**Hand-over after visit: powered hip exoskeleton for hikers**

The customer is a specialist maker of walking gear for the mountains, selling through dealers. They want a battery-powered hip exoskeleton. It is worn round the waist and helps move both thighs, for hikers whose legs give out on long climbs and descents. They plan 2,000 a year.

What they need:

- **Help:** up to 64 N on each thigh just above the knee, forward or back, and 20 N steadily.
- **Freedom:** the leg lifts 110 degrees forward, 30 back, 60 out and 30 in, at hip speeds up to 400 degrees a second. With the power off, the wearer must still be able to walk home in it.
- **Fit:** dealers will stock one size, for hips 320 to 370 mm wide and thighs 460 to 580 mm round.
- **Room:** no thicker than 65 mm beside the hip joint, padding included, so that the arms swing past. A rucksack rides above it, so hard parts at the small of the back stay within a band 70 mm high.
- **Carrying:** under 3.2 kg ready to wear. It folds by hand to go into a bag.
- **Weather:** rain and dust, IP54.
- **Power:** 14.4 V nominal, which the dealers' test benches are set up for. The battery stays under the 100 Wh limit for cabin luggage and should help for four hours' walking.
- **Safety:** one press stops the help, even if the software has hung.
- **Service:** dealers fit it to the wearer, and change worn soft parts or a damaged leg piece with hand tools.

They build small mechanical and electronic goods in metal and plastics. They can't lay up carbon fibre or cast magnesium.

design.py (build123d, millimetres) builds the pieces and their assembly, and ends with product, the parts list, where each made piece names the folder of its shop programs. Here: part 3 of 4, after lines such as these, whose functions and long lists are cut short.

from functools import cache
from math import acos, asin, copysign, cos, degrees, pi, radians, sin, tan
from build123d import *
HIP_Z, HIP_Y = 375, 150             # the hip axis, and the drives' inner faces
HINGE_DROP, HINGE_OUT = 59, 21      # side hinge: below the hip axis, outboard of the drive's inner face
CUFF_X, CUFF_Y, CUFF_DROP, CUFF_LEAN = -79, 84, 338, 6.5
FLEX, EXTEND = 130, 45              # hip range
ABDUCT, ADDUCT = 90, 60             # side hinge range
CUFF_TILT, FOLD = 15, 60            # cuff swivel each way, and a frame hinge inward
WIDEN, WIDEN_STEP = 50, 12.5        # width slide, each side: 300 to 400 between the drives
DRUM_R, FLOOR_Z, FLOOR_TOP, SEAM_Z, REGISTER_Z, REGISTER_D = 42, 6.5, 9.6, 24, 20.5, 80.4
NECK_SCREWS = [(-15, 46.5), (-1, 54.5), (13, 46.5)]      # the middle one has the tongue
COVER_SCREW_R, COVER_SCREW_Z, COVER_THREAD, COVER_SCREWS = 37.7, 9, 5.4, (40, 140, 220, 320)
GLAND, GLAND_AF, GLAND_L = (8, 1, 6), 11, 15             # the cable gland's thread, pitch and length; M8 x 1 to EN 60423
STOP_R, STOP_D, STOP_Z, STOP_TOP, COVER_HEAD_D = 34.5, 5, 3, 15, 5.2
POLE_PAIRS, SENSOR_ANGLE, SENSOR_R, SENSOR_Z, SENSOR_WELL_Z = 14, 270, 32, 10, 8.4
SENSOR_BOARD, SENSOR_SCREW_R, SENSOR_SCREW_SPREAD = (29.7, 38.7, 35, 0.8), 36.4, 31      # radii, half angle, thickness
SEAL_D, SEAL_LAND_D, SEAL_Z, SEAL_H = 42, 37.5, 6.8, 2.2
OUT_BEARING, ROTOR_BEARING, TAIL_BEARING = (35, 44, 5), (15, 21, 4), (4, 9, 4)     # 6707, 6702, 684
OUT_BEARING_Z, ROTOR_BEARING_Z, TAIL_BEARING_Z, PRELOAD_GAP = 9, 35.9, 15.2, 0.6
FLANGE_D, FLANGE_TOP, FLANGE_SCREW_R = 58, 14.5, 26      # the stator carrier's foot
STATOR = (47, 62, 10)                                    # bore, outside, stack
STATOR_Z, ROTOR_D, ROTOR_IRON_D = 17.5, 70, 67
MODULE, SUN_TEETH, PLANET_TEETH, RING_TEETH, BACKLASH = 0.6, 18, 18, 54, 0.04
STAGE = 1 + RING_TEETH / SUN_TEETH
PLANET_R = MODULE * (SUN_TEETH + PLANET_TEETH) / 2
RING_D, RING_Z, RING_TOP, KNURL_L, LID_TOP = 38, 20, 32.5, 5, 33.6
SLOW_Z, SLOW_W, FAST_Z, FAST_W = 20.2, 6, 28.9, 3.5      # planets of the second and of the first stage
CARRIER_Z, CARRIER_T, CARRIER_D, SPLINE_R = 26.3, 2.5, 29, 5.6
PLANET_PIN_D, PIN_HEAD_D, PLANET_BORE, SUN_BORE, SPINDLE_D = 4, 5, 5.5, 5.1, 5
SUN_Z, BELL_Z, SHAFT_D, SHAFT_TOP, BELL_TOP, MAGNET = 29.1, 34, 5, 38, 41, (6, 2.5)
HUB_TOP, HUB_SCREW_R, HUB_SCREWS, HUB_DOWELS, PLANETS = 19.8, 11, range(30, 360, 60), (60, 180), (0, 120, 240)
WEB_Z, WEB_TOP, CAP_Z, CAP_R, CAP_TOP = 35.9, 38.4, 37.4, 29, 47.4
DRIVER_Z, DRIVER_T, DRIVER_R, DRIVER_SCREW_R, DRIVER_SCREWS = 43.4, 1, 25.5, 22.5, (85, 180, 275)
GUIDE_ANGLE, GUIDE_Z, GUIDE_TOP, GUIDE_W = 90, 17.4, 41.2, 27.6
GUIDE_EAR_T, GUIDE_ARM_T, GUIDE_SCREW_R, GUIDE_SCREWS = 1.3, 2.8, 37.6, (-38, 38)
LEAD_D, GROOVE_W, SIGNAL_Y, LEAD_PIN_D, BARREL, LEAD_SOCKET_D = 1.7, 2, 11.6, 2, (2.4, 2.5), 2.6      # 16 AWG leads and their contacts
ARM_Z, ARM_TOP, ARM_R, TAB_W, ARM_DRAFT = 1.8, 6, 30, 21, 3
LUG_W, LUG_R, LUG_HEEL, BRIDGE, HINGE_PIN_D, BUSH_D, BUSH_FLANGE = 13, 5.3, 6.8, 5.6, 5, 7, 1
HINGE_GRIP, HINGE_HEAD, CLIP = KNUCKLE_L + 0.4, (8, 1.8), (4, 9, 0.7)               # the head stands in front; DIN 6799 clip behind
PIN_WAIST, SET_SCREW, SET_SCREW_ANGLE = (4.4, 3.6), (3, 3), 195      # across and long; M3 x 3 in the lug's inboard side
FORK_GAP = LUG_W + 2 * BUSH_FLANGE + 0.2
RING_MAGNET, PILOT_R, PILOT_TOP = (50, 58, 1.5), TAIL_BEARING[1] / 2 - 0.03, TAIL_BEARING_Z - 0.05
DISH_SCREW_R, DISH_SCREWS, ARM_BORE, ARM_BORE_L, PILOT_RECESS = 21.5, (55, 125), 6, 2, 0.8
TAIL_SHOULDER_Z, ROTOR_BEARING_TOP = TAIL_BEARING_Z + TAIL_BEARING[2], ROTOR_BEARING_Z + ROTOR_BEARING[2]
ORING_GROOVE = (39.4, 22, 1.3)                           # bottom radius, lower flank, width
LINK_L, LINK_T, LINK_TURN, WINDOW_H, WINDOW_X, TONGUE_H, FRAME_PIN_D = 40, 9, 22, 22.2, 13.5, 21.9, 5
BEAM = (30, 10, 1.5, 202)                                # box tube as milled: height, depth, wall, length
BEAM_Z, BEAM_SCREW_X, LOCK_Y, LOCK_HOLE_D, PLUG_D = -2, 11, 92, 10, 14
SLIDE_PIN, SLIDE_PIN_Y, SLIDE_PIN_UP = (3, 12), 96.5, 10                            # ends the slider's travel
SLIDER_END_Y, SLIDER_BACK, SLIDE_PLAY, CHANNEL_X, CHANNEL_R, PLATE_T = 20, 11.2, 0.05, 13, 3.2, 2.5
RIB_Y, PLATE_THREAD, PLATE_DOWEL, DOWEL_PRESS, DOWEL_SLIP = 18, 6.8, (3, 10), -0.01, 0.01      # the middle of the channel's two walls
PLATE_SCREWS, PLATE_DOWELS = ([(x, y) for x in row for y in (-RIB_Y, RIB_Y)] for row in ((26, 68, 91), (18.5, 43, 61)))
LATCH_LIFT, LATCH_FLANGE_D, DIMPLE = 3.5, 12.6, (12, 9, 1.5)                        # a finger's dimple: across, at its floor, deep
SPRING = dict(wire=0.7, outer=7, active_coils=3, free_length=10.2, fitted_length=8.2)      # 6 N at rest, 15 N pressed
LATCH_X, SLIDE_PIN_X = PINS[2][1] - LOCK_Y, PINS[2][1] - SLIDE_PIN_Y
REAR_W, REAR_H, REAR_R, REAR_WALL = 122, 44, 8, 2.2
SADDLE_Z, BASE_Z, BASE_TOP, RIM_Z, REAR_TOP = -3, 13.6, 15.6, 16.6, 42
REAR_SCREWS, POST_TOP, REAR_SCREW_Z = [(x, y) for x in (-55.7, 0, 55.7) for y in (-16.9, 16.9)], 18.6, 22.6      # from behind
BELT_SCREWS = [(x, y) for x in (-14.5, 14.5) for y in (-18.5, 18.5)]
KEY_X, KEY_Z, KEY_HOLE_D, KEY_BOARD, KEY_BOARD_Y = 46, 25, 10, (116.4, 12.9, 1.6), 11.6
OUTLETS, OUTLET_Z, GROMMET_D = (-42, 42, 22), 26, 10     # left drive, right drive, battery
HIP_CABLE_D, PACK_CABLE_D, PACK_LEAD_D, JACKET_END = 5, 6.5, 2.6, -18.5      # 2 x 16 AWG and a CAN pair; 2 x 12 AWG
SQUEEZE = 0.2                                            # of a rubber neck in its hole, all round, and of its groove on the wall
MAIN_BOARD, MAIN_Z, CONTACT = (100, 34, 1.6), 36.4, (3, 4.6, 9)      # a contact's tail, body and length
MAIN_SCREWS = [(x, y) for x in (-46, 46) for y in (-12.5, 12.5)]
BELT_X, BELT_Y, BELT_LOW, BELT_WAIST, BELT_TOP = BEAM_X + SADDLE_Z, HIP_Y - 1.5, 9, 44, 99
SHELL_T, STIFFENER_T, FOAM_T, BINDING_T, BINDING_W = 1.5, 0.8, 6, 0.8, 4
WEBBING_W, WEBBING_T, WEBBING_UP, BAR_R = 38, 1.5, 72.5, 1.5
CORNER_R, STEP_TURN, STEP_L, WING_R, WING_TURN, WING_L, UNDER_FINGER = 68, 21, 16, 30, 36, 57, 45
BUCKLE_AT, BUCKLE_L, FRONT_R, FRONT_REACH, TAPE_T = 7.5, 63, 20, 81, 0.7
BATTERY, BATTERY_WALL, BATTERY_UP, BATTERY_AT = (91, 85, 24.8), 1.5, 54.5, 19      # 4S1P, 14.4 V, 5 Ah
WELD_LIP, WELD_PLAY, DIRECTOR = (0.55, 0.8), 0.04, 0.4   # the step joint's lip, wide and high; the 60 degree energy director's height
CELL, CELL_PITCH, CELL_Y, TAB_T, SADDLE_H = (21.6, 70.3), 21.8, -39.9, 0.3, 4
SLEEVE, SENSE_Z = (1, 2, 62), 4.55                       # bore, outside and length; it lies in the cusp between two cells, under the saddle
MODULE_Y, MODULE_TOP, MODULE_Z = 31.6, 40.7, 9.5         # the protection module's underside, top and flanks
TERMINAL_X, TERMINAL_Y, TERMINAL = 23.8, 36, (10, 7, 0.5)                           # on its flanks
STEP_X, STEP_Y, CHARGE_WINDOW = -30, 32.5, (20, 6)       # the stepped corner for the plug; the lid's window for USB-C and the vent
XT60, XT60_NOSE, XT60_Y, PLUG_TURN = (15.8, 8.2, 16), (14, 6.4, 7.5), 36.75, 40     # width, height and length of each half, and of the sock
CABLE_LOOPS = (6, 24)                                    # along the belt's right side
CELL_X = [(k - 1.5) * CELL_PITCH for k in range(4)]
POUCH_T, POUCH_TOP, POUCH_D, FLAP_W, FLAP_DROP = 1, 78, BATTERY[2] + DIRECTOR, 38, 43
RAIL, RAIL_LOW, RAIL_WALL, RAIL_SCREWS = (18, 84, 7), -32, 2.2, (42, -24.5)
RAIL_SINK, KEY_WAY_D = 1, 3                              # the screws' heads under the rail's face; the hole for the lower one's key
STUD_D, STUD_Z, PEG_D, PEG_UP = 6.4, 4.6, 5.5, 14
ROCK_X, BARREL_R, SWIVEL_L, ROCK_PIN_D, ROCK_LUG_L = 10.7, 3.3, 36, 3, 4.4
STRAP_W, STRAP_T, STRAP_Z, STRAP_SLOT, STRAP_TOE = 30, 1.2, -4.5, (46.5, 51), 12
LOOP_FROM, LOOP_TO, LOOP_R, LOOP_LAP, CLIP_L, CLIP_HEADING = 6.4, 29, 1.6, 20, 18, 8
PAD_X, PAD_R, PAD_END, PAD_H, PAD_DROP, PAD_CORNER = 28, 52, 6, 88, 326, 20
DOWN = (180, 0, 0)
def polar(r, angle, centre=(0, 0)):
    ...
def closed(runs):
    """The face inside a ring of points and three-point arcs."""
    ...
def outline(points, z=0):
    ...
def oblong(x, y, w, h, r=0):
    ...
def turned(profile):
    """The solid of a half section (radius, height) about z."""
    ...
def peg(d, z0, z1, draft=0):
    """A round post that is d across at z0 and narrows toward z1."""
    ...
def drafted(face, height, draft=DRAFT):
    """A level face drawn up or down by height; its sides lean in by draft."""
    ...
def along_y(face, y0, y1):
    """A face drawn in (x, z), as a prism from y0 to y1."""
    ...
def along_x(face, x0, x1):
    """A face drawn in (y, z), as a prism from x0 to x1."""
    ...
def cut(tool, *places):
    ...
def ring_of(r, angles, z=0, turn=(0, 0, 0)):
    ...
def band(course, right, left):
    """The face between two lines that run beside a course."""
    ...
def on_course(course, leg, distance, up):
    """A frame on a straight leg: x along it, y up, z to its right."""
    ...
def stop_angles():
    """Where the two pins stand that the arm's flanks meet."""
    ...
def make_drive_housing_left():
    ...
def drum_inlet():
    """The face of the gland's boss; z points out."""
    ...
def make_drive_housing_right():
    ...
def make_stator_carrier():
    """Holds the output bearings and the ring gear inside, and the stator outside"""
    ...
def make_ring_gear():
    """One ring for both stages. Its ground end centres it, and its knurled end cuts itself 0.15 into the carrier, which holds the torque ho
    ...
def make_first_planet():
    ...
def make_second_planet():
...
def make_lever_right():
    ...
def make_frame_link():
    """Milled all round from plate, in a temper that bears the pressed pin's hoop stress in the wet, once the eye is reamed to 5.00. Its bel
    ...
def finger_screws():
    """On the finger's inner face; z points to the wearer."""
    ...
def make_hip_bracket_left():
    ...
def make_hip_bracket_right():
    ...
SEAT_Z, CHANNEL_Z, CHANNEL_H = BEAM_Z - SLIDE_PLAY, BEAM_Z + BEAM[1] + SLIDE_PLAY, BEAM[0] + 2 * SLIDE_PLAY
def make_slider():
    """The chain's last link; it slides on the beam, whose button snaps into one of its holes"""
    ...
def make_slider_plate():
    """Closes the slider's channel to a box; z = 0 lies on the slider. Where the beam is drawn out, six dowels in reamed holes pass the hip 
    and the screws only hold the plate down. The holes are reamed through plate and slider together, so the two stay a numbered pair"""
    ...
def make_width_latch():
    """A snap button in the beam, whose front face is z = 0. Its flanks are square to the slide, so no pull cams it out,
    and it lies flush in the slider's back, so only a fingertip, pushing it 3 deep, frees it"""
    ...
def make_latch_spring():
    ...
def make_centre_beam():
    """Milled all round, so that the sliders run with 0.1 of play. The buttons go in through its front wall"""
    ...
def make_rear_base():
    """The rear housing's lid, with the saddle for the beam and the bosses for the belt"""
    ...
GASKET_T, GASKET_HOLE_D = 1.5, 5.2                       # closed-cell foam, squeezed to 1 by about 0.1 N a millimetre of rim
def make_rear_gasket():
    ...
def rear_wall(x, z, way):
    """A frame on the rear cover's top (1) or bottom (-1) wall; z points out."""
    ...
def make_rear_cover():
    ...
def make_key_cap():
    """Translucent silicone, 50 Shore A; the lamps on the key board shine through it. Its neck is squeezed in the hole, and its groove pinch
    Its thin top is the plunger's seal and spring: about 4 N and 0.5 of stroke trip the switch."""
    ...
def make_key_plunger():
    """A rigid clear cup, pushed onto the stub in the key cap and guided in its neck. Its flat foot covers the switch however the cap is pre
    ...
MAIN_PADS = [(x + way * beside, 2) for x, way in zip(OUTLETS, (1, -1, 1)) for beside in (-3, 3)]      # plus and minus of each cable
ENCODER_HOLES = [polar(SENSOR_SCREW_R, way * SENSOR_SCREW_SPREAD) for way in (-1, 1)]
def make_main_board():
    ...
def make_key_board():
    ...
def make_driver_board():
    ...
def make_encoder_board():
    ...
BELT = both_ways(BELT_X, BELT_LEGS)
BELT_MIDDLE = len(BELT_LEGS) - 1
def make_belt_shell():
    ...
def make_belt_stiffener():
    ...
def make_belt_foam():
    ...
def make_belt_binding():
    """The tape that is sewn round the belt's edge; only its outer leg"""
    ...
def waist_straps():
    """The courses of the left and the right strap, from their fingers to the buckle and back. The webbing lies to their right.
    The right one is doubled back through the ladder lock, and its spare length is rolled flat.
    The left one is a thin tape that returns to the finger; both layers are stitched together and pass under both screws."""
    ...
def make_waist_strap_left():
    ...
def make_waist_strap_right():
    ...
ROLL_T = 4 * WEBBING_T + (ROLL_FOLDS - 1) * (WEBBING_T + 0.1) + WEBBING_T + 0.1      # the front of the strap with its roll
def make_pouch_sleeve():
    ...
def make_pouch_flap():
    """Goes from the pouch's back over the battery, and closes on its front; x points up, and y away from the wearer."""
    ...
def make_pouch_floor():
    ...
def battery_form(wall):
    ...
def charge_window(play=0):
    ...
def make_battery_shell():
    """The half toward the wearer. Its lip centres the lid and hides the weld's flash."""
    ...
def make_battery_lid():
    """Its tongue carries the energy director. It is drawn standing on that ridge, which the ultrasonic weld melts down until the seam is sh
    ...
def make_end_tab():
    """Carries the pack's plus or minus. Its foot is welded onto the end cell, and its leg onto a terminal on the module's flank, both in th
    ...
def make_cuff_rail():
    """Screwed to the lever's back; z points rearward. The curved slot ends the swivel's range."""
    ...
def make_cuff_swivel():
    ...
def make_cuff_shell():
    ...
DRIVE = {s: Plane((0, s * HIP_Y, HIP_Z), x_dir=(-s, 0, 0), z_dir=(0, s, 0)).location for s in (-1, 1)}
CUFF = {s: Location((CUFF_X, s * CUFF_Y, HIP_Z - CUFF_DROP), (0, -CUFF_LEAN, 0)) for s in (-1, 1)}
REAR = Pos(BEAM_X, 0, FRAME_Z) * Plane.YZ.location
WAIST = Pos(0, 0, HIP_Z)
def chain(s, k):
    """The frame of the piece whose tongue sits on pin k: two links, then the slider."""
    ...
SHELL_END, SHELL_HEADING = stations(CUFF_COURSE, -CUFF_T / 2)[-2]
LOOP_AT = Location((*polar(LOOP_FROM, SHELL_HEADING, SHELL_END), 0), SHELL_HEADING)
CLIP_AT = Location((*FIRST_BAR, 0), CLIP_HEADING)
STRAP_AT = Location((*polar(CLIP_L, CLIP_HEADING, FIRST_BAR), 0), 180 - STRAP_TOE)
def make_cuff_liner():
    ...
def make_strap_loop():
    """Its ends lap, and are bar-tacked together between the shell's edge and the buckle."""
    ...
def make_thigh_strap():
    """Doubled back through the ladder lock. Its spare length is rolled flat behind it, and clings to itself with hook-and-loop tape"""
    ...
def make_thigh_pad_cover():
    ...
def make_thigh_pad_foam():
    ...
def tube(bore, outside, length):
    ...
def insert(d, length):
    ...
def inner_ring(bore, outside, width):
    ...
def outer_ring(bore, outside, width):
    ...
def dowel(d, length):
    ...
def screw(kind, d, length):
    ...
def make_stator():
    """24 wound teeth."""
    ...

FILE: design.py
def make_rotor_ring():
    """28 magnets in an iron ring."""
    with BuildPart() as rotor:
        bore, r, top = ROTOR_IRON_D / 2, ROTOR_D / 2, STATOR[2] + 1.8
        revolve(Plane.XZ * outline([(bore, -0.5), (r - 0.6, -0.5), (r, 0.1), (r, top - 1), (r - 0.6, top), (bore, top)]), Axis.Z)
        with PolarLocations(STATOR[1] / 2 + 0.5, 2 * POLE_PAIRS):
            add(Solid.make_box(2.3, 5.8, STATOR[2] + 0.2, Plane((0, -2.9, 0))))
    return rotor.part


def make_hinge_bush():
    """Its flange lies on z = 0, against the ear."""
    r = HINGE_PIN_D / 2 + 0.025
    return turned([(r, -BUSH_FLANGE), (5, -BUSH_FLANGE), (5, 0), (BUSH_D / 2 + 0.01, 0), (BUSH_D / 2 + 0.01, 3.6), (BUSH_D / 2 - 0.2, 4), (r, 4)])


def make_hinge_pin():
    """z = 0 is the middle of its grip, where the set screw bears in a waist and raises no burr on what passes the bushes."""
    r, end, (head, crown), (groove, _, clip), (waist, long) = HINGE_PIN_D / 2 - 0.005, HINGE_GRIP / 2, HINGE_HEAD, CLIP, PIN_WAIST      # g6
    tip = -end - clip - 1.4
    return turned([(0, tip), (r - 0.4, tip), (r, tip + 0.4), (r, -end - clip - 0.05), (groove / 2, -end - clip - 0.05), (groove / 2, -end), (r, -end),
                   (r, -long / 2 - 0.6), (waist / 2, -long / 2), (waist / 2, long / 2), (r, long / 2 + 0.6), (r, end), (head / 2, end), (head / 2, end + crown, 1.5), (0, end + crown)])


def make_hinge_clip():
    groove, outside, thickness = CLIP
    with BuildPart() as clip:
        add(tube(groove, outside, thickness))
        extrude(outline([(0, 1.65), (1.2, 1.65), (5, 3), (5, -3), (1.2, -1.65), (0, -1.65)]), thickness, mode=Mode.SUBTRACT)
    return clip.part


def planet_bush(length):
    r, outside = PLANET_PIN_D / 2 + 0.015, PLANET_BORE / 2 + 0.015
    return turned([(r + 0.2, 0), (outside - 0.2, 0), (outside, 0.4), (outside, length), (r, length), (r, 0.2)])


def make_preload_washer():
    """Drawn 0.1 into the bearing and into the cover."""
    crest, strip = PRELOAD_GAP, 0.2
    wave = [(5 * k, crest * (k % 2 == 0) - 0.1) for k in range(-3, 4)]
    with BuildPart() as washer:
        add(along_y(outline(wave + [(x, z + strip) for x, z in wave[::-1]]), -11, 11))
        add(tube(18.4, ROTOR_BEARING[1] - 0.3, 2).moved(Pos(0, 0, -0.5)), mode=Mode.INTERSECT)
    return washer.part


def make_lead_pin():
    """Crimped on its lead; its collar rests on the guide's head, at z = 0."""
    barrel, r, top = BARREL[0] / 2 + 0.02, LEAD_PIN_D / 2, DRIVER_Z + DRIVER_T + 0.8 - GUIDE_TOP
    return turned([(0, -BARREL[1]), (barrel, -BARREL[1]), (barrel, 0), (1.6, 0), (1.6, 0.4), (r, 0.4), (r, top - 0.6), (r / 2, top), (0, top)])


def make_lead_socket():
    """Its flange lies on the board's face toward the rotor, at z = 0."""
    r, outside = LEAD_PIN_D / 2, LEAD_SOCKET_D / 2
    return turned([(r + 0.4, -1.4), (1.6, -1.4), (1.6, 0), (outside, 0), (outside, DRIVER_T + 1), (r, DRIVER_T + 1), (r, -0.8)])


def make_cable_gland():
    """z = 0 is the face whose O-ring seals on the drum's boss; its cap nut squeezes a rubber sleeve onto the cable's jacket"""
    thread, _, length = GLAND
    with BuildPart() as gland:
        add(turned([(0, -length), (thread / 2 - 0.5, -length), (thread / 2, 0.5 - length), (thread / 2, 0), (GLAND_AF / 2 - 0.6, 0), (GLAND_AF / 2 - 0.6, GLAND_L, 2), (0, GLAND_L)]))
        for foot, height in ((0, 2.5), (4.5, 7)):
            with BuildSketch(Plane.XY.offset(foot)):
                RegularPolygon(GLAND_AF / 2, 6, major_radius=False, rotation=30)
            extrude(amount=height)
        cut([peg(HIP_CABLE_D, 0, GLAND_L), peg(HIP_CABLE_D + 0.5, -length, 4.5)])
    return gland.part

def grommet(cable):
    """Drawn free: its neck is squeezed in the hole, its bore on the cable, and its groove pinches the wall, whose outer face is z = 0."""
    neck, bore, outer, inner = GROMMET_D / 2 + SQUEEZE, cable / 2 - SQUEEZE, -SQUEEZE / 2, SQUEEZE / 2 - REAR_WALL
    return turned([(bore, inner - 1.3), (neck - 0.3, inner - 1.3), (neck + 0.7, inner), (neck, inner), (neck, outer), (neck + 1, outer), (neck + 0.9, 1.2), (bore + 1.4, 1.6), (bore + 0.8, 4), (bore, 4)])


def make_oring():
    """78 x 1, stretched into its groove and squeezed by a fifth."""
    return Solid.make_torus(ORING_GROOVE[0] + 0.4, 0.5)


def make_cell():
    return turned([(0, 0), (10.2, 0), (CELL[0] / 2, 0.4), (CELL[0] / 2, CELL[1] - 1), (10, CELL[1] - 0.6), (5, CELL[1] - 0.6), (5, CELL[1]), (0, CELL[1])])


def terminal_places():
    """Minus at -x on the module's outer flank, plus at +x on its inner one; z points out."""
    return [Rot(0, turn, 0) * Pos(-TERMINAL_X, TERMINAL_Y, MODULE_Z) for turn in (0, 180)]


def make_pack_terminal():
    long, high, thickness = TERMINAL
    with BuildPart() as terminal:
        extrude(outline(oblong(0.7, 0, long, high)), -thickness)
    return terminal.part


SOCKET_AT = Location((STEP_X, XT60_Y, 0), (0, -90, 0))   # the XT60 socket's shoulder; z points out of the pack, and x away from the wearer


def make_pack_module():
    """Protection, balancing and charging for four cells, potted. Its XT60 socket lies along it, with body and joints inside, and shows its nose in the step;
    USB-C and a membrane vent stand in the lid's window, under the flap. Both windows are sealed with silicone"""
    (width, height, _), (nose_w, nose_h, nose) = XT60, XT60_NOSE
    half = battery_form(BATTERY_WALL + 0.15)
    with BuildPart() as module:
        add([half, half.mirror(Plane.XY)])
        add(along_y(outline(oblong(0, 0, 99, 2 * MODULE_Z)), MODULE_Y, MODULE_TOP), mode=Mode.INTERSECT)
        add(charge_window(0.1))
        with Locations(SOCKET_AT):
            add([drafted(outline(oblong(0, 0, width, height, 1.5)), -3, 0), drafted(outline(oblong(0, 0, nose_w, nose_h, 1.2)), nose, 0)])
        cut(peg(3.5, 0, nose), *[SOCKET_AT * Pos(x, 0) for x in (-3.6, 3.6)])
        extrude(outline(oblong(-3.5, TERMINAL_Y, 8.4, 2.6, 1.2), BATTERY[2] / 2), -6.5, mode=Mode.SUBTRACT)
        cut(peg(3.5, -0.5, 0), (6, TERMINAL_Y, BATTERY[2] / 2))
        cut(make_pack_terminal(), *terminal_places())
    return module.part


def make_cell_pad():
    """Between the cells and the module; the end tabs and the sense leads pass beside it."""
    low, high, start, end = CELL_Y + CELL[1] + TAB_T - 0.15, MODULE_Y + 0.15, STEP_X + BATTERY_WALL + 0.5, CELL_X[-1] + 7
    return along_y(outline(oblong((start + end) / 2, 0, end - start, 2 * MODULE_Z - 1, 2)), low, high)


def make_floor_pad():
    return along_y(outline(oblong(0, 0, BATTERY[0] - 6, BATTERY[2] - 6, 8)), BATTERY_WALL - BATTERY[1] / 2, CELL_Y - TAB_T + 0.15)


BOOT = Location((0, 0, XT60[2] - 4), (0, -PLUG_TURN, 0))      # on the plug; z points along its cable, which leaves toward the belt


def make_battery_plug():
    """It lies in the pack's step, behind the pouch's rim and beside the belt; z = 0 is the socket's shoulder."""
    (width, height, length), (nose_w, nose_h, nose) = XT60, XT60_NOSE
    with BuildPart() as plug:
        extrude(outline(oblong(0, 0, width, height, 1.5)), length)
        add(BOOT * peg(PACK_CABLE_D + 1.2, 0, 9, 2))
        extrude(outline(oblong(0, 0, nose_w - 0.04, nose_h - 0.04, 1.18)), nose + 0.5, mode=Mode.SUBTRACT)
        with GridLocations(7.2, 1, 2, 1):
            add(peg(3.5, 1.5, nose + 0.5))
    return plug.part


def make_strap_keeper():
    """Round the front of the right strap and its roll, which lie from z = 0 down."""
    with BuildPart() as keeper:
        add(along_x(outline(oblong(0, -ROLL_T / 2, WEBBING_W + 1.4, ROLL_T + 1.4, 1)), -8, 8))
        cut(along_x(outline(oblong(0, -ROLL_T / 2, WEBBING_W - 0.1, ROLL_T - 0.1)), -8, 8))
    return keeper.part


def make_waist_buckle():
    """A closed magnetic buckle with its pull tab; the webbing's two bars lie at x = 0 and BUCKLE_L."""
    slot, length = WEBBING_W / 2 + 0.5, BUCKLE_L
    edge = [(-3, slot + 3.5, 3), (14, slot + 3.5, 4), (26, 13.5, 3), (45, 13.5, 3), (54, slot + 2, 4), (length + 2.5, slot + 2, 3)]
    with BuildPart() as buckle:
        extrude(outline([*((x, -y, r) for x, y, r in edge), *edge[::-1]], -2.5), 6)
        for x, w in ((0.5, 9), (length, 8), (11.5, 3)):
            extrude(outline(oblong(x, 0, w, 2 * slot), -3), 7, mode=Mode.SUBTRACT)
        for x in (0, length):
            add(Location((x, 0, 0), (90, 0, 0)) * peg(2 * BAR_R, -slot - 1, slot + 1))
        extrude(outline([(16, -13, 1), (21, -9, 1), (21, 9, 1), (16, 13, 1)], -3), 7, mode=Mode.SUBTRACT)
        extrude(outline([(51, -11, 1), (56, -15, 1), (56, 15, 1), (51, 11, 1)], -3), 7, mode=Mode.SUBTRACT)
        add(drafted(outline(oblong(35.5, 0, 25, 23, 5), 3.5), 3, 15))
        add(drafted(outline([(26.5, 0, 0.4), (27.5, -9), (26, -14, 2), (30, -20, 1.5), (34, -13, 2), (29.5, -8.5), (28, 0, 0.4)], 3.5), 4.5, 0))
    return buckle.part


def make_thigh_buckle():
    """A closed quick-release buckle for 30 mm webbing; its bars stand at x = 0 and CLIP_L. Its side rails reach back to the shell, and its tab lifts the ladder lock."""
    half, crank = STRAP_W / 2 + 0.5, SHELL_HEADING - CLIP_HEADING
    rail = polar(-11, crank), crank, [11 - 6 * tan(radians(crank / 2)), (6, -crank), CLIP_L + 6]
    with BuildPart() as buckle:
        for way in (-1, 1):
            extrude(Pos(0, 0, way * half) * band(rail, -2.4, 2.8), 3, dir=(0, 0, way))
        for x in (0, CLIP_L):
            add(Pos(x, 0) * peg(2 * BAR_R, -half, half))
        extrude(outline(oblong(CLIP_L / 2, 0, CLIP_L - 8.4, 4.6, 1)), half, both=True)
        add(along_y(closed([[(CLIP_L + 5, -half - 2)], [(CLIP_L + 8, -half - 2), (CLIP_L + 14, 0), (CLIP_L + 8, half + 2)], [(CLIP_L + 5, half + 2)]]), 1.6, 3.4))
    return buckle.part


if __name__ == "__main__":
    SIDES = (-1, 1)
    NAME = {-1: "left", 1: "right"}
    handed = lambda s, place: place if s < 0 else Plane(Vector(-place.position.X, place.position.Y, place.position.Z),
                                                        z_dir=Vector(-place.z_axis.direction.X, place.z_axis.direction.Y, place.z_axis.direction.Z)).location
    up = lambda z: Pos(0, 0, z)
    drives = lambda piece, *places: [DRIVE[s] * place * piece for s in SIDES for place in places or [Pos()]]
    sided = lambda piece, *places: [DRIVE[s] * handed(s, place) * piece for s in SIDES for place in places]
    covers = lambda piece, *places: [DRIVE[s] * Rot(0, 0, GUIDE_ANGLE) * place * piece for s in SIDES for place in places or [Pos()]]
    sensors = lambda piece, *places: [DRIVE[s] * Rot(0, 0, SENSOR_ANGLE) * place * piece for s in SIDES for place in places]
    sliders = lambda piece, *places: [chain(s, 2) * place * piece for s in SIDES for place in places or [Pos()]]
    cuffs = lambda piece, *places: [CUFF[s] * place * piece for s in SIDES for place in places or [Pos()]]
    rails = lambda piece, *places: cuffs(piece, *[Plane.YZ.location * place for place in places or [Pos()]])
    straps = lambda piece, place: cuffs(piece, *[up(STRAP_Z) * Rot(turn, 0, 0) * place for turn in (0, 180)])
    pads = lambda piece: [Pos(PAD_X, s * CUFF_Y, HIP_Z - PAD_DROP) * piece for s in SIDES]
    rear = lambda piece, *places: [REAR * place * piece for place in places]
    upright = lambda length: Rot(90, 0, 0) * up(-length / 2)
    mesh_turn = (0, 0, 180 / PLANET_TEETH)
    HINGE = Pos(0, -HINGE_DROP, HINGE_OUT)
    PACK = WAIST * on_course(BELT, len(BELT[2]) - 1, BATTERY_AT, BATTERY_UP) * up(WEBBING_T + POUCH_T + BATTERY[2] / 2)
    POUCH_AT = PACK * Location((0, -BATTERY[1] / 2, DIRECTOR / 2), (-90, 0, 0))
    BUCKLE = WAIST * on_course(BELT, 0, WING_L - BUCKLE_AT - BUCKLE_L, WEBBING_UP) * up(WEBBING_T + BAR_R + 0.1)
    CELL_TOP, PLUG, BUTTON = CELL_Y + CELL[1], PACK * SOCKET_AT, Pos(LATCH_X, 0, BEAM_Z)
    CELLS = [PACK * Pos(x, CELL_Y + CELL[1] / 2, 0) * Rot(90 - 180 * (k % 2), 0, 0) * up(-CELL[1] / 2) for k, x in enumerate(CELL_X)]      # z points to each one's plus
    LOOPS = [WAIST * on_course(BELT, BELT_MIDDLE + 4, along, BELT_TOP - 0.3) * Location((0, 0, BINDING_T + PACK_CABLE_D / 2 + 0.7), (0, -90, 0)) for along in CABLE_LOOPS]
    KEEPER = WAIST * on_course(waist_straps()["right"][0], 4, waist_straps()["right"][0][2][4] / 2, WEBBING_UP) * up(WEBBING_T)
    ALONG_HINGE = {s: DRIVE[s] * HINGE * Rot(0, 90 * s, 0) for s in SIDES}      # z points forward
    tail, body, standing = CONTACT

    assembly = Compound(children=[
        *rear(make_rear_base(), Pos()),  # Rear base
        *rear(make_rear_cover(), Pos()),  # Rear cover
        *rear(make_rear_gasket(), up((BASE_TOP + RIM_Z - GASKET_T) / 2)),  # Rear gasket
        *rear(make_centre_beam(), Pos()),  # Centre beam
        *rear(make_main_board(), Location((0, 0, MAIN_Z), DOWN)),  # Main board
        *rear(turned([(0, -MAIN_BOARD[2] - 0.5), (tail / 2, -MAIN_BOARD[2] - 0.5), (tail / 2, 0), (body / 2, 0), (body / 2, standing), (0, standing)]),
              *[Location((x, -y, MAIN_Z - MAIN_BOARD[2]), DOWN) for x, y in MAIN_PADS]),  # Power contact
        *rear(make_key_board(), Location((0, KEY_BOARD_Y, RIM_Z + KEY_BOARD[1] / 2), (-90, 0, 0))),  # Key board
        *rear(make_key_cap(), *[rear_wall(x, KEY_Z, 1) for x in (-KEY_X, KEY_X)]),  # Key cap
        *rear(make_key_plunger(), *[rear_wall(x, KEY_Z, 1) for x in (-KEY_X, KEY_X)]),  # Key plunger
        *rear(grommet(HIP_CABLE_D), *[rear_wall(x, OUTLET_Z, -1) for x in OUTLETS[:2]]),  # Grommet
        *rear(grommet(PACK_CABLE_D), rear_wall(OUTLETS[2], OUTLET_Z, -1)),  # Battery grommet
        *rear(insert(2, 4), *[Pos(x, y, POST_TOP) for x, y in REAR_SCREWS]),  # Cover insert
        *rear(insert(4, 6), *[Location((x, 0, BEAM[1]), DOWN) for x in (-BEAM_SCREW_X, BEAM_SCREW_X)]),  # Beam insert
        *rear(tube(2, 4, 0.5), *[Pos(x, y, REAR_SCREW_Z) for x, y in REAR_SCREWS]),  # Rear washer
        *rear(screw("ISO4762", 2, 8), *[Pos(x, y, REAR_SCREW_Z + 0.5) for x, y in REAR_SCREWS]),  # Rear screw
        *rear(screw("ISO4762", 4, 8), *[Location((x, 0, BEAM[1] - BEAM[2]), DOWN) for x in (-BEAM_SCREW_X, BEAM_SCREW_X)]),  # Beam screw
        *rear(screw("TAPPING", 2.2, 6), *[Location((x, y, MAIN_Z - MAIN_BOARD[2]), DOWN) for x, y in MAIN_SCREWS]),  # Main board screw
        *rear(screw("TAPPING", 2.9, 9.5), *[Location((x, y, SADDLE_Z - SHELL_T - STIFFENER_T), DOWN) for x, y in BELT_SCREWS]),  # Belt screw

        *sliders(make_slider()),  # Slider
        *sliders(make_slider_plate(), Location((0, 0, SEAT_Z), DOWN)),  # Slider plate
        *sliders(screw("ISO10642", 2, 8), *[Location((x, y, SEAT_Z - PLATE_T), DOWN) for x, y in PLATE_SCREWS]),  # Plate screw
        *sliders(dowel(*PLATE_DOWEL), *[Pos(x, y, SEAT_Z - PLATE_T) for x, y in PLATE_DOWELS]),  # Plate dowel
        *sliders(dowel(*SLIDE_PIN), Pos(SLIDE_PIN_X, SLIDE_PIN_UP, BEAM_Z)),  # Slide pin
        *sliders(make_width_latch(), BUTTON),  # Width latch
        *sliders(make_latch_spring(), BUTTON * up(BEAM[2])),  # Latch spring
        *sliders(peg(PLUG_D + 0.09, 0.1, BEAM[2]), BUTTON),  # Latch plug
        *[chain(s, k) * link for link in [make_frame_link()] for s in SIDES for k in (0, 1)],  # Frame link
        *[chain(s, k) * upright(40) * pin for pin in [dowel(FRAME_PIN_D, 40)] for s in SIDES for k in (0, 1, 2)],  # Frame pin
        DRIVE[-1] * make_hip_bracket_left(),  # Hip bracket left
        DRIVE[1] * make_hip_bracket_right(),  # Hip bracket right
        *sided(screw("ISO10642", 4, 16), *[Location((x, y, 0.1), DOWN) for x, y in NECK_SCREWS]),  # Neck screw

        DRIVE[-1] * make_drive_housing_left(),  # Drive housing left
        DRIVE[1] * make_drive_housing_right(),  # Drive housing right
        *sided(dowel(STOP_D, STOP_TOP - STOP_Z), *ring_of(STOP_R, stop_angles(), STOP_Z)),  # Stop pin
        *drives(make_lip_seal(), up(SEAL_Z)),  # Lip seal
        *drives(make_stator_carrier()),  # Stator carrier
        *drives(screw("ISO10642", 3, 8), *ring_of(FLANGE_SCREW_R, range(0, 360, 60), FLOOR_Z + 0.1, DOWN)),  # Carrier screw
        *drives(make_stator(), up(STATOR_Z)),  # Stator
        *drives(make_ring_gear()),  # Ring gear
        *drives(make_thrust_ring(), up(RING_TOP)),  # Thrust ring
        *drives(outer_ring(*OUT_BEARING), up(OUT_BEARING_Z), up(OUT_BEARING_Z + OUT_BEARING[2])),  # Output bearing outer
        *drives(inner_ring(*OUT_BEARING), up(OUT_BEARING_Z), up(OUT_BEARING_Z + OUT_BEARING[2])),  # Output bearing inner
        *drives(make_output_hub()),  # Output hub
        *drives(dowel(3, 8), *ring_of(HUB_SCREW_R, HUB_DOWELS, 5)),  # Hub dowel
        *drives(make_second_planet_pin(), *ring_of(PLANET_R, PLANETS, OUT_BEARING_Z)),  # Second planet pin
        *drives(make_thrust_plate(), up(HUB_TOP)),  # Thrust plate
        *drives(make_second_planet(), *ring_of(PLANET_R, PLANETS, SLOW_Z, mesh_turn)),  # Second planet
        *drives(planet_bush(SLOW_W), *ring_of(PLANET_R, PLANETS, SLOW_Z)),  # Second planet bush
        *drives(make_second_sun(), up(SLOW_Z)),  # Second sun
        *drives(make_first_carrier(), up(CARRIER_Z)),  # First carrier
        *drives(make_first_planet_pin(), *ring_of(PLANET_R, PLANETS, CARRIER_Z)),  # First planet pin
        *drives(make_first_planet(), *ring_of(PLANET_R, PLANETS, FAST_Z, mesh_turn)),  # First planet
        *drives(planet_bush(3), *ring_of(PLANET_R, PLANETS, FAST_Z + 0.2)),  # First planet bush
        *drives(make_rotor_shaft()),  # Rotor shaft
        *drives(make_rotor_bell()),  # Rotor bell
        *drives(make_rotor_ring(), up(STATOR_Z)),  # Rotor ring
        *drives(peg(MAGNET[0], 0, MAGNET[1]), up(BELL_TOP - MAGNET[1])),  # Rotor magnet
        *drives(outer_ring(*TAIL_BEARING), up(TAIL_BEARING_Z)),  # Tail bearing outer
        *drives(inner_ring(*TAIL_BEARING), up(TAIL_BEARING_Z)),  # Tail bearing inner
        *drives(outer_ring(*ROTOR_BEARING), up(ROTOR_BEARING_Z)),  # Rotor bearing outer
        *drives(inner_ring(*ROTOR_BEARING), up(ROTOR_BEARING_Z)),  # Rotor bearing inner
        *drives(make_preload_washer(), up(ROTOR_BEARING_TOP)),  # Preload washer
        *sided(make_cable_gland(), drum_inlet()),  # Cable gland
        *covers(make_lead_guide()),  # Lead guide
        *covers(screw("ISO7045", 2, 5), *ring_of(GUIDE_SCREW_R, GUIDE_SCREWS, GUIDE_Z + GUIDE_EAR_T)),  # Guide screw
        *covers(make_lead_pin(), *[Pos(x, -y, GUIDE_TOP) for x, y in DRIVER_PADS.values()]),  # Lead pin
        *covers(make_lead_socket(), *[Pos(x, -y, DRIVER_Z) for x, y in DRIVER_PADS.values()]),  # Lead socket
        *covers(make_outer_cover()),  # Outer cover
        *drives(make_oring(), up(ORING_GROOVE[1] + ORING_GROOVE[2] / 2)),  # Cover O-ring
        *drives(tube(2.2, 5, 0.3), *ring_of(COVER_SCREW_R, COVER_SCREWS, COVER_SCREW_Z, DOWN)),  # Sealing washer
        *drives(screw("ISO4762", 2, 16), *ring_of(COVER_SCREW_R, COVER_SCREWS, COVER_SCREW_Z - 0.3, DOWN)),  # Cover screw
        *covers(make_driver_board(), Location((0, 0, DRIVER_Z + DRIVER_T), DOWN)),  # Driver board
        *covers(tube(2.2, 4, DRIVER_Z - WEB_TOP), *ring_of(DRIVER_SCREW_R, DRIVER_SCREWS, WEB_TOP)),  # Driver spacer
        *covers(screw("ISO7045", 2, 8), *ring_of(DRIVER_SCREW_R, DRIVER_SCREWS, DRIVER_Z + DRIVER_T)),  # Driver screw
        *drives(make_drive_cap()),  # Drive cap
        *sensors(make_encoder_board(), up(SENSOR_Z)),  # Encoder board
        *sensors(screw("ISO7045", 2, 4), *[Pos(x, y, SENSOR_Z + SENSOR_BOARD[3]) for x, y in ENCODER_HOLES]),  # Encoder screw
        *drives(make_output_arm()),  # Output arm
        *drives(tube(RING_MAGNET[0] + 0.1, RING_MAGNET[1] - 0.1, RING_MAGNET[2]), up(ARM_TOP - RING_MAGNET[2])),  # Output magnet
        *drives(screw("ISO10642", 3, 16), *ring_of(HUB_SCREW_R, HUB_SCREWS, ARM_Z + 0.1, DOWN)),  # Arm screw
        *drives(make_inner_cover()),  # Inner cover
        *drives(screw("ISO10642", 2, 5), *ring_of(DISH_SCREW_R, DISH_SCREWS, 0, DOWN)),  # Inner cover screw

        *drives(make_hinge_bush(), *[HINGE * Rot(0, turn, 0) * up(FORK_GAP / 2) for turn in (90, -90)]),  # Hinge bush
        *[ALONG_HINGE[s] * pin for pin in [make_hinge_pin()] for s in SIDES],  # Hinge pin
        *[ALONG_HINGE[s] * up(-HINGE_GRIP / 2 - CLIP[2] - 0.02) * clip for clip in [make_hinge_clip()] for s in SIDES],  # Hinge clip
        *drives(screw("ISO4026", *SET_SCREW), HINGE * set_screw_place(PIN_WAIST[0] / 2 + SET_SCREW[1])),  # Hinge set screw
        DRIVE[-1] * HINGE * make_lever_left(),  # Lever left
        DRIVE[1] * HINGE * make_lever_right(),  # Lever right
        *rails(make_cuff_rail()),  # Cuff rail
        *rails(screw("ISO10642", 4, 10), *[Pos(0, y, RAIL[2] - RAIL_SINK) for y in RAIL_SCREWS]),  # Rail screw
        *rails(make_cuff_swivel()),  # Cuff swivel
        *rails(tube(3.2, 9, 0.8), up(STUD_Z - 0.8)),  # Swivel washer
        *rails(screw("TAPPING", 2.9, 9.5), Location((0, 0, STUD_Z - 0.8), DOWN)),  # Swivel screw
        *cuffs(make_cuff_shell()),  # Cuff shell
        *cuffs(dowel(ROCK_PIN_D, 14), *[Location((ROCK_X, 0, 0), (turn, 0, 0)) * up(SWIVEL_L / 2 + ROCK_LUG_L - 14) for turn in (0, 180)]),  # Cuff pin
        *cuffs(make_cuff_liner()),  # Cuff liner
        *straps(make_strap_loop(), LOOP_AT),  # Strap loop
        *straps(make_thigh_buckle(), CLIP_AT),  # Thigh buckle
        *straps(make_thigh_strap(), STRAP_AT),  # Thigh strap
        *pads(make_thigh_pad_foam()),  # Thigh pad foam
        *pads(make_thigh_pad_cover()),  # Thigh pad cover

        WAIST * make_belt_shell(),  # Belt shell
        WAIST * make_belt_stiffener(),  # Belt stiffener
        WAIST * make_belt_foam(),  # Belt foam
        WAIST * make_belt_binding(),  # Belt binding
        WAIST * make_waist_strap_left(),  # Waist strap left
        WAIST * make_waist_strap_right(),  # Waist strap right
        BUCKLE * make_waist_buckle(),  # Waist buckle
        KEEPER * make_strap_keeper(),  # Strap keeper
        *[place * up(-5) * tube(PACK_CABLE_D, PACK_CABLE_D + 1.6, 10) for place in LOOPS],  # Cable loop
        *sided(tube(3.2, 7, 0.5), *[place * up(WEBBING_T) for place in finger_screws()]),  # Finger washer
        *sided(screw("ISO7380", 3, 5), *[place * up(WEBBING_T + 0.5) for place in finger_screws()]),  # Finger screw
        POUCH_AT * make_pouch_sleeve(),  # Pouch sleeve
        POUCH_AT * up(-POUCH_T) * make_pouch_floor(),  # Pouch floor
        PACK * Plane.YZ.location * make_pouch_flap(),  # Pouch flap
        PACK * Rot(0, 180, 0) * make_battery_shell(),  # Battery shell
        PACK * up(DIRECTOR) * make_battery_lid(),  # Battery lid
        *[place * cell for cell in [make_cell()] for place in CELLS],  # Cell
        *[place * up(CELL[1] - 0.6) * tube(10.6, CELL[0] - 0.6, 0.5) for place in CELLS],  # Cell ring
        *[PACK * Pos(x, y, 0) * Box(CELL_PITCH + 7, TAB_T, 10) for x, y in ((-CELL_PITCH, CELL_Y - TAB_T / 2), (0, CELL_TOP + TAB_T / 2), (CELL_PITCH, CELL_Y - TAB_T / 2))],  # Cell tab
        *[PACK * Rot(0, turn, 0) * Location((CELL_X[-1], CELL_TOP, 0), (-90, 0, 0)) * tab for tab in [make_end_tab()] for turn in (180, 0)],  # End tab
        *[PACK * Location((s * CELL_PITCH, CELL_Y + 2, s * SENSE_Z), (-90, 0, 0)) * tube(*SLEEVE) for s in SIDES],  # Sense sleeve
        PACK * make_cell_pad(),  # Cell pad
        PACK * make_floor_pad(),  # Floor pad
        PACK * make_pack_module(),  # Pack module
        *[PACK * place * make_pack_terminal() for place in terminal_places()],  # Pack terminal
        PLUG * make_battery_plug(),  # Battery plug
    ])

    # ============================================================ product
    def copies(s, name, each=1, *which):
        """The copies of a piece on side s, of which each side has so many."""
        return [f"{name}-{(s > 0) * each + k}" for k in which or range(1, each + 1)]

    one = lambda s, name, each=1, k=1: copies(s, name, each, k)[0]
    numbered = lambda name, count: [f"{name}-{k}" for k in range(1, count + 1)]
    own = lambda s, name: f"{name} {NAME[s]}-1"
    point = lambda place, *xyz: [round(v, 3) for v in (place * Pos(*xyz)).position]
    way = lambda place, *xyz: [round(v, 5) for v in (place * Pos(*xyz)).position - place.position]

    GREY, BLACK, CLOTH = "#5c5e61 paint", "#1d1d1f plastic", "#1c1c1d fabric"

    made = {
        "Rear base": ("PC-ABS", BLACK), "Rear cover": ("PC-ABS", "#0e0e10 plastic"), "Rear gasket": ("foam", "#1c1c1d foam"), "Key cap": ("silicone", "#77797c rubber"), "Key plunger": ("PC", "clear"),
        "Centre beam": ("aluminium 6061-T6", "black anodised aluminium"), "Slider": ("aluminium A380", GREY), "Slider plate": ("aluminium 7075-T6", "black anodised aluminium"),
        "Width latch": ("PA6-GF30", BLACK), "Latch spring": ("stainless steel 304", "stainless steel"), "Frame link": ("aluminium 7075-T73", GREY),
        "Hip bracket left": ("aluminium A380", GREY), "Hip bracket right": ("aluminium A380", GREY),
        "Drive housing left": ("aluminium A380", "#6a6c6f paint"), "Drive housing right": ("aluminium A380", "#6a6c6f paint"),
        "Stator carrier": ("aluminium 6061-T6", "aluminium"), "Ring gear": ("alloy steel 42CrMo4", "steel"), "Output hub": ("aluminium 7075-T6", "aluminium"),
        "First planet": ("case-hardening steel 16MnCr5", "steel"), "Second planet": ("case-hardening steel 16MnCr5", "steel"),
        "Second sun": ("case-hardening steel 16MnCr5", "steel"), "Rotor shaft": ("case-hardening steel 16MnCr5", "steel"), "First carrier": ("alloy steel 42CrMo4", "steel"),
        "First planet pin": ("case-hardening steel 16MnCr5", "steel"), "Second planet pin": ("case-hardening steel 16MnCr5", "steel"),
        "Thrust plate": ("spring steel", "steel"), "Thrust ring": ("spring steel", "steel"), "Lead guide": ("PA6-GF30", BLACK),
        "Rotor bell": ("aluminium 6061-T6", "aluminium"), "Outer cover": ("aluminium 6061-T6", "#8e9093 anodised aluminium"), "Drive cap": ("PC", "#7d7f82 plastic"),
        "Lip seal": ("rubber NBR", "black rubber"), "Inner cover": ("PC-ABS", BLACK), "Output arm": ("aluminium 7075-T6", "#3a3b3d anodised aluminium"),
        "Lever left": ("aluminium 7075-T6", "#17181a gloss paint"), "Lever right": ("aluminium 7075-T6", "#17181a gloss paint"),
        "Cuff rail": ("PA6-GF30", "#3b3c3e plastic"), "Cuff swivel": ("acetal (POM)", BLACK), "Cuff shell": ("PA6-GF30", "#2b2c2e plastic"), "Cuff liner": ("foam", "#1c1c1d foam"),
        "Strap loop": ("fabric", "#3a3b3d fabric"), "Thigh strap": ("fabric", "#3a3b3d fabric"), "Thigh pad foam": ("foam", "#1c1c1d foam"), "Thigh pad cover": ("fabric", CLOTH),
        "Belt shell": ("fabric", "#232324 fabric"), "Belt stiffener": ("PET", BLACK), "Belt foam": ("foam", "#1c1c1d foam"),
        "Waist strap left": ("fabric", "#232324 fabric"), "Waist strap right": ("fabric", "#4b4c4e fabric"), "Pouch sleeve": ("fabric", CLOTH), "Pouch floor": ("fabric", CLOTH),
        "Pouch flap": ("fabric", "#141415 fabric"), "Battery shell": ("PC-ABS V0", "#0e0e10 plastic"), "Battery lid": ("PC-ABS V0", "#0e0e10 plastic"), "End tab": ("copper", "copper"),
        "Main board": ("FR4", "green"), "Key board": ("FR4", "green"), "Driver board": ("FR4", "green"), "Encoder board": ("FR4", "green"),
    }
    standard = {
        "Cover insert": "INSERT M2x4", "Beam insert": "INSERT M4x6", "Rear screw": "ISO4762 M2x8", "Beam screw": "ISO4762 M4x8", "Main board screw": "TAPPING 2.2x6",
        "Belt screw": "TAPPING 2.9x9.5", "Plate screw": "ISO10642 M2x8", "Plate dowel": "ISO2338 3x10", "Slide pin": "ISO2338 3x12", "Hinge clip": "DIN6799 4", "Hinge set screw": "ISO4026 M3x3",
        "Neck screw": "ISO10642 M4x16", "Carrier screw": "ISO10642 M3x8", "Guide screw": "ISO7045 M2x5", "Hub dowel": "ISO2338 3x8",
        "Rotor magnet": "MAGNET 6x2.5", "Tail bearing outer": "BEARING 684", "Tail bearing inner": "BEARING 684",
        "Cover O-ring": "ORING 78x1", "Sealing washer": "NYLON M2", "Cover screw": "ISO4762 M2x16", "Driver screw": "ISO7045 M2x8", "Encoder screw": "ISO7045 M2x4",
        "Arm screw": "ISO10642 M3x16", "Inner cover screw": "ISO10642 M2x5", "Rail screw": "ISO10642 M4x10", "Swivel screw": "TAPPING 2.9x9.5",
        "Finger washer": "ISO7089 M3", "Finger screw": "ISO7380 M3x5",
    }
    MOTOR = "frameless outer-rotor brushless motor 6210, 14.4 V, 0.068 N m/A, 8 A rated, 22 A peak, with thermistor"
    PACK_MODULE = "4S battery protection module 45 A with 40 A fuse, balancer, thermistor, USB-C 65 W charger, XT60 socket, membrane vent and two weld terminals, potted"
    units = {
        "Stator": (MOTOR, "copper", "electrical steel", 108), "Rotor ring": (MOTOR, "steel", "steel", 55),
        "Output bearing outer": ("thin-section ball bearing 6707-2RS, 35x44x5", "steel", "bearing steel", 9),
        "Output bearing inner": ("thin-section ball bearing 6707-2RS, 35x44x5", "steel", "bearing steel", 6),
        "Rotor bearing outer": ("thin-section ball bearing 6702-ZZ, 15x21x4", "steel", "bearing steel", 2),
        "Rotor bearing inner": ("thin-section ball bearing 6702-ZZ, 15x21x4", "steel", "bearing steel", 1.4),
        "Preload washer": ("wave washer for preloading a 21 mm bearing, free height 1.3, 20 N at 0.6", "steel", "spring steel", 0.1),
        **{f"{stage} planet bush": (f"plain bush 4x5.5x{length}, PTFE on bronze and steel, ISO 3547, 140 MPa", "bronze", "bronze", round(0.085 * length, 1))
           for stage, length in (("First", 3), ("Second", 6))},
        **{f"{name} pin": (f"hardened stainless dowel pin ISO 8734 5x{length}", "stainless steel", "stainless steel 420", round(0.154 * length, 1))
           for name, length in (("Frame", 40), ("Stop", 12))},
        "Hinge pin": ("hardened and ground stainless hinge pin 5 g6, grip 27.4, with head, waist and clip groove", "stainless steel", "stainless steel 420", 5),
        "Latch plug": ("core plug DIN 470, 14", "zinc steel", "steel", 1.7),
        "Power contact": ("3.5 mm gold bullet connector, 60 A, angled, mated and sleeved; plus has the socket on the board, minus the pin", "brass", "brass", 1.1),
        "Lead pin": ("2 mm gold crimp pin for 16 AWG, 30 A", "brass", "brass", 0.2), "Lead socket": ("2 mm gold board socket, 30 A", "brass", "brass", 0.1),
        "Cable gland": ("brass cable gland M8x1 with O-ring and strain relief, for cables of 3.5 to 5.5, IP68", "blackened steel", "brass", 5),
        "Grommet": ("cable grommet with strain relief, hole 10, wall 2.2, cable 5", "black rubber", "rubber EPDM", 0.5),
        "Battery grommet": ("cable grommet with strain relief, hole 10, wall 2.2, cable 6.5", "black rubber", "rubber EPDM", 0.5),
        "Output magnet": ("ring magnet 58x50x1.5, bonded NdFeB, magnetised across", "dark grey", "neodymium", 6),
        "Driver spacer": ("spacer 4x2.2x5", "brass", "brass", 0.4), "Hinge bush": ("flanged plain bush 5x7x5, flange 10x1, PTFE on bronze, ISO 3547, 250 MPa", "bronze", "bronze", 0.9),
        "Cuff pin": ("knurled stainless pin 3x14, for plastics", "stainless steel", "stainless steel 304", 0.8),
        "Rear washer": ("nylon sealing washer 2x4x0.5, tight on the screw", BLACK, "PA6", 0.01),
        "Swivel washer": ("large washer ISO 7093 M3", "stainless steel", "stainless steel 304", 0.3),
        "Belt binding": ("polyester edge binding tape 20 mm, by the metre", "#3f4042 fabric", "fabric", 6),
        "Thigh buckle": ("quick-release buckle with ladder lock for 30 mm webbing", "#3b3c3e plastic", "acetal (POM)", 6),
        "Waist buckle": ("magnetic quick-release buckle with ladder lock for 38 mm webbing", "#3b3c3e plastic", "PA6-GF30", 24),
        "Strap keeper": ("elastic keeper for 38 mm webbing", "#4b4c4e fabric", "fabric", 0.6), "Cable loop": ("elastic tape 10 mm, by the metre", CLOTH, "fabric", 0.1),
        "Cell": ("lithium-ion cell 21700 in its steel can, 3.6 V 5 Ah, 45 A", "#3d8f6a plastic", "steel", 69), "Cell tab": ("nickel-plated copper cell tab 10x28x0.3, 45 A", "nickel", "copper", 0.8),
        "Cell ring": ("self-adhesive fish-paper insulator ring for 21700 cells", "#4f6f5f plastic", "card", 0.1),
        "Cell pad": ("self-adhesive insulating foam pad 68x18x1.2", "#1c1c1d foam", "foam", 0.2), "Floor pad": ("self-adhesive insulating foam pad 85x19x1", "#1c1c1d foam", "foam", 0.2),
        "Battery plug": ("XT60 plug, angled, 30 A, 60 A peak", BLACK, "PA6", 4),
        "Pack module": (PACK_MODULE, BLACK, "FR4", 18), "Pack terminal": (PACK_MODULE, "nickel", "copper", 0.3),
        "Sense sleeve": ("silicone-coated glass-fibre sleeving 1x2, by the metre", "white rubber", "silicone", 0.2),
    }
    pieces = {name: {"folder": name.lower().replace(" ", "_"), "material": material, "finish": finish} for name, (material, finish) in made.items()}
    pieces |= {name: {"bought": size} for name, size in standard.items()}
    pieces |= {name: {"bought": what, "finish": finish, "material": material, "grams": grams} for name, (what, finish, material, grams) in units.items()}
    pieces["Belt stiffener"]["flexible"] = pieces["Preload washer"]["flexible"] = True
    pieces["Cable gland"]["threads"] = [{"male": True, "d": GLAND[0], "pitch": GLAND[1], "from": [0, 0, 0], "to": [0, 0, -GLAND[2]]}]

    bodies, joins, joints, stops, couples, springs, motors, slings = {"pelvis": []}, [], [], [], [], [], [], []
    # The inserts are pressed in hot, and the plastic flows into their knurls
    joins += [[insert, "Rear base-1", "press"] for insert in numbered("Cover insert", 6) + numbered("Beam insert", 2)]
    joins += [[contact, "Main board-1", "solder"] for contact in numbered("Power contact", 6)]
    joins += [[name, "Rear cover-1", "snap"] for name in [*numbered("Key cap", 2), *numbered("Grommet", 2), "Battery grommet-1"]]
    joins += [[f"Key plunger-{k}", f"Key cap-{k}", "press"] for k in (1, 2)]
    joins += [[name, "Centre beam-1", "press"] for name in numbered("Slide pin", 2) + numbered("Latch plug", 2)]
    # The belt's wings cling to the straps with hook-and-loop tape, and are laid on anew when the frame is widened; the flap closes on the sleeve likewise
    joins += [[a + "-1", b + "-1", "sew"] for a, b in (("Belt shell", "Belt stiffener"), ("Belt binding", "Belt shell"), ("Waist strap left", "Waist buckle"), ("Strap keeper", "Waist strap right"),
              ("Pouch sleeve", "Waist strap right"), ("Pouch floor", "Pouch sleeve"), ("Pouch flap", "Waist strap right"))]
    joins += [[loop, "Belt binding-1", "sew"] for loop in numbered("Cable loop", 2)]
    joins += [["Waist strap right-1", "Waist buckle-1", "tie"]]      # held by the buckle's ladder lock, where the waist is set
    joins += [["Battery lid-1", "Battery shell-1", "weld"], ["Pack module-1", "Battery shell-1", "glue"], ["Battery shell-1", "Pouch floor-1", "rests"], ["Battery plug-1", "Pack module-1", "press"],
              ["Belt foam-1", "Belt stiffener-1", "glue"], ["Cell pad-1", "Pack module-1", "glue"], ["Floor pad-1", "Cell tab-1", "glue"]]
    joins += [[f"Cell ring-{k}", f"Cell-{k}", "glue"] for k in (1, 2, 3, 4)]
    joins += [[f"Cell tab-{k}", f"Cell-{k + n}", "weld"] for k in (1, 2, 3) for n in (0, 1)] + [[cell, "Battery shell-1", "glue"] for cell in numbered("Cell", 4)]
    for k, cell in ((1, "Cell-1"), (2, "Cell-4")):
        joins += [[f"End tab-{k}", cell, "weld"], [f"End tab-{k}", f"Pack terminal-{k}", "weld"], [f"Sense sleeve-{k}", cell, "glue"]]

    for s in SIDES:
        side, at, c, o = NAME[s], DRIVE[s], lambda *a: copies(s, *a), lambda *a: one(s, *a)
        housing, bracket, lever, rock = own(s, "Drive housing"), own(s, "Hip bracket"), own(s, "Lever"), CUFF[s] * Pos(ROCK_X, 0, 0)
        bodies |= {
            f"{side} slider": c("Slider") + c("Slider plate") + c("Plate screw", 6) + c("Plate dowel", 6) + c("Frame pin", 3, 3),
            f"{side} latch": c("Width latch"),
            f"{side} rear link": c("Frame link", 2, 2) + c("Frame pin", 3, 2),
            f"{side} front link": c("Frame link", 2, 1) + c("Frame pin", 3, 1),
            f"{side} hip": [bracket, housing, own(s, "Waist strap")] + c("Neck screw", 3) + c("Stop pin", 2) + c("Lip seal") + c("Stator carrier") + c("Carrier screw", 6)
                           + c("Stator") + c("Ring gear") + c("Thrust ring") + c("Output bearing outer", 2) + c("Rotor bearing outer") + c("Preload washer") + c("Outer cover") + c("Cover O-ring")
                           + c("Cable gland") + c("Lead guide") + c("Guide screw", 2) + c("Lead pin", 5) + c("Lead socket", 5)
                           + c("Sealing washer", 4) + c("Cover screw", 4) + c("Driver board") + c("Driver spacer", 3) + c("Driver screw", 3) + c("Drive cap") + c("Encoder board") + c("Encoder screw", 2)
                           + c("Finger washer", 2) + c("Finger screw", 2),
            f"{side} arm": c("Output arm") + c("Output hub") + c("Output bearing inner", 2) + c("Hub dowel", 2) + c("Second planet pin", 3) + c("Thrust plate") + c("Tail bearing outer")
                           + c("Output magnet") + c("Arm screw", 6) + c("Inner cover") + c("Inner cover screw", 2) + c("Hinge bush", 2),
            f"{side} carrier": c("First carrier") + c("Second sun") + c("First planet pin", 3),
            f"{side} rotor": c("Rotor shaft") + c("Rotor bell") + c("Rotor ring") + c("Rotor magnet") + c("Tail bearing inner") + c("Rotor bearing inner"),
            f"{side} lever": [lever] + c("Hinge pin") + c("Hinge clip") + c("Hinge set screw") + c("Cuff rail") + c("Rail screw", 2),
            f"{side} swivel": c("Cuff swivel") + c("Swivel washer") + c("Swivel screw"),
            f"{side} cuff": c("Cuff shell") + c("Cuff pin", 2) + c("Cuff liner") + c("Strap loop", 2) + c("Thigh buckle", 2) + c("Thigh strap", 2) + c("Thigh pad foam") + c("Thigh pad cover"),
        }
        for how, pairs in {
            "press": [(c("Frame pin", 3, 3) + c("Plate dowel", 6), o("Slider")), (c("Frame pin", 3, 1), o("Frame link", 2, 1)), (c("Frame pin", 3, 2), o("Frame link", 2, 2)),
                      (c("Stop pin", 2) + c("Lip seal"), housing), (c("Ring gear") + c("Output bearing outer", 2), o("Stator carrier")),
                      (c("Output bearing inner", 2) + c("Hub dowel", 2) + c("Second planet pin", 3) + c("Tail bearing outer"), o("Output hub")),
                      (c("Second sun") + c("First planet pin", 3), o("First carrier")), (c("Rotor shaft") + c("Rotor bearing inner"), o("Rotor bell")),
                      *[(c(f"{stage} planet bush", 3, k), o(f"{stage} planet", 3, k)) for stage in ("First", "Second") for k in (1, 2, 3)],
                      (c("Lead pin", 5), o("Lead guide")), (c("Hinge bush", 2), o("Output arm")), (c("Cuff pin", 2), o("Cuff shell"))],
            "glue": [(c("Stator"), o("Stator carrier")), (c("Rotor ring") + c("Rotor magnet"), o("Rotor bell")), (c("Output magnet"), o("Output arm")),
                     (c("Drive cap"), o("Outer cover")), (c("Cuff liner"), o("Cuff shell")), (c("Thigh pad foam"), o("Thigh pad cover"))],
            "solder": [(c("Lead socket", 5), o("Driver board"))],
            "sew": [(c("Strap loop", 2), o("Cuff shell")), (c("Thigh strap", 2), o("Thigh pad cover")),
                    *[(c("Strap loop", 2, k), o("Thigh buckle", 2, k)) for k in (1, 2)]],
            "tie": [(c("Thigh strap", 2, k), o("Thigh buckle", 2, k)) for k in (1, 2)],      # held by the ladder locks, where the girth is set
        }.items():
            joins += [[name, host, how] for names, host in pairs for name in names]

        hinge = lambda name, on, moves, where, axis, **more: {"name": f"{side} {name}", "type": "hinge", "on": f"{side} {on}", "moves": f"{side} {moves}", "at": where, "axis": axis, **more}
        hip, forward, button = point(at, 0, 0, 0), [0, 1, 0], chain(s, 2) * BUTTON
        joints += [
            {"name": f"{side} width", "type": "slide", "on": "pelvis", "moves": f"{side} slider", "at": point(button, 0, 0, BEAM[1] / 2), "axis": [0, s, 0], "range": [0, WIDEN],
             "after": {f"{side} latch": LATCH_LIFT}, "holds_by": [o("Width latch"), o("Slider")]},
            {"name": f"{side} latch", "type": "slide", "on": "pelvis", "moves": f"{side} latch", "at": point(button, 0, 0, BEAM[1]), "axis": way(button, 0, 0, -1), "range": [0, LATCH_LIFT]},
            *[hinge(f"fold {3 - k}", on, moves, point(chain(s, k), 0, 0, 0), [0, 0, s], range=[0, FOLD], limp=True)
              for k, on, moves in ((2, "slider", "rear link"), (1, "rear link", "front link"), (0, "front link", "hip"))],
            hinge("hip", "hip", "arm", hip, forward, range=[-EXTEND, FLEX]),
            hinge("carrier", "hip", "carrier", hip, forward),
            hinge("rotor", "hip", "rotor", hip, forward),
            # The thigh holds and moves the three free joints below; off the body the lever swings out until it hangs plumb
            hinge("side hinge", "arm", "lever", point(at * HINGE, 0, 0, 0), [s, 0, 0], range=[-ADDUCT, ABDUCT], holds_by="posed", after={f"{NAME[-s]} hip": FLEX}),
            hinge("cuff swivel", "lever", "swivel", point(CUFF[s], RAIL[2], 0, 0), way(CUFF[s], 1, 0, 0), range=[-CUFF_TILT, CUFF_TILT], holds_by="hand", after={f"{NAME[-s]} side hinge": 20}),
            hinge("cuff rock", "swivel", "cuff", point(rock, 0, 0, 0), way(rock, 0, 0, 1), range=[-CUFF_TILT, CUFF_TILT], holds_by="hand", after={f"{NAME[-s]} side hinge": 20}),
        ]
        couples += [{"follows": f"{side} carrier", "drive": f"{side} hip", "ratio": STAGE, "between": [o("Second sun"), o("Second planet", 3, 1)], "planet": True},
                    {"follows": f"{side} rotor", "drive": f"{side} carrier", "ratio": STAGE, "between": [o("Rotor shaft"), o("First planet", 3, 1)], "planet": True}]
        for stage, on, drive in (("Second", "arm", "hip"), ("First", "carrier", "carrier")):
            for k, angle in enumerate(PLANETS, 1):
                name = f"{stage.lower()} planet {k}"
                bodies[f"{side} {name}"] = c(f"{stage} planet", 3, k) + c(f"{stage} planet bush", 3, k)
                joints.append(hinge(name, on, name, point(at, *polar(PLANET_R, angle), SLOW_Z + 3 if stage == "Second" else FAST_Z + 2), forward))
                couples.append({"follows": f"{side} {name}", "drive": f"{side} {drive}", "ratio": -RING_TEETH / PLANET_TEETH, "between": [o(f"{stage} planet", 3, k), o("Ring gear")], "planet": True})
        stops += [{"joint": f"{side} {name}", "at": value, "between": pair} for name, values, pair in (
            ("width", (0, WIDEN), [o("Slider"), o("Slide pin")]), ("latch", (0,), [o("Width latch"), "Centre beam-1"]), ("latch", (LATCH_LIFT,), [o("Width latch"), o("Latch plug")]),
            ("hip", (FLEX,), [o("Output arm"), o("Stop pin", 2, 1)]), ("hip", (-EXTEND,), [o("Output arm"), o("Stop pin", 2, 2)]),
            ("side hinge", (-ADDUCT, ABDUCT), [lever, o("Output arm")]), ("cuff swivel", (-CUFF_TILT, CUFF_TILT), [o("Cuff swivel"), o("Cuff rail")]),
            ("cuff rock", (-CUFF_TILT, CUFF_TILT), [o("Cuff shell"), o("Cuff swivel")])) for value in values]
        springs.append({"copy": o("Latch spring"), "from": ["pelvis", point(button, 0, 0, BEAM[2])], "to": [f"{side} latch", point(button, 0, 0, BEAM[2] + SPRING["fitted_length"])]})
        # 0.068 N m/A x 16 x 0.9 gives 7.8 N m at 8 A and 21.5 at 22 A; at 14.4 V the hip runs free at 758 degrees a second.
        motors.append({"joint": f"{side} hip", "by": [o("Stator"), o("Rotor ring")], "rated": 7.8, "peak": 21, "speed": 720, "brake": False})
    slings.append(["Waist strap right-1", "right hip", "left hip"])      # from the right finger to the buckle
    bodies["left hip"].append("Waist buckle-1")
    bodies["right hip"] += [f"{name}-1" for name in ("Strap keeper", "Pouch sleeve", "Pouch floor", "Pouch flap", "Cell pad", "Floor pad", "Pack module", "Battery plug", "Battery shell", "Battery lid")]
    bodies["right hip"] += numbered("Cell", 4) + numbered("Cell ring", 4) + numbered("Cell tab", 3) + numbered("End tab", 2) + numbered("Pack terminal", 2) + numbered("Sense sleeve", 2)

    # ------------------------------------------------------------ order of assembly
    def put(names, place, *xyz, travel=40, **more):
        return {"put": [names] if isinstance(names, str) else names, "from": way(place, *xyz), "travel": travel, **more}

    first = lambda name: {"put": [name]}
    threaded = lambda names: {"put": names, "in_place": "threaded"}
    group = lambda name, *steps: {"group": name, "steps": list(steps)}

    def slide_steps(s):
        c, slider = lambda *a: copies(s, *a), chain(s, 2)
        return [*(put(c(name), slider, 0, 0, -1) for name in ("Slide pin", "Width latch", "Latch spring", "Latch plug")),
                group(f"{NAME[s]} slider", first(one(s, "Slider")), put(c("Plate dowel", 6), slider, 0, 0, -1)),
                put(f"@{NAME[s]} slider", slider, 0, 0, 1), put(c("Slider plate"), slider, 0, 0, -1), put(c("Plate screw", 6), slider, 0, 0, -1)]
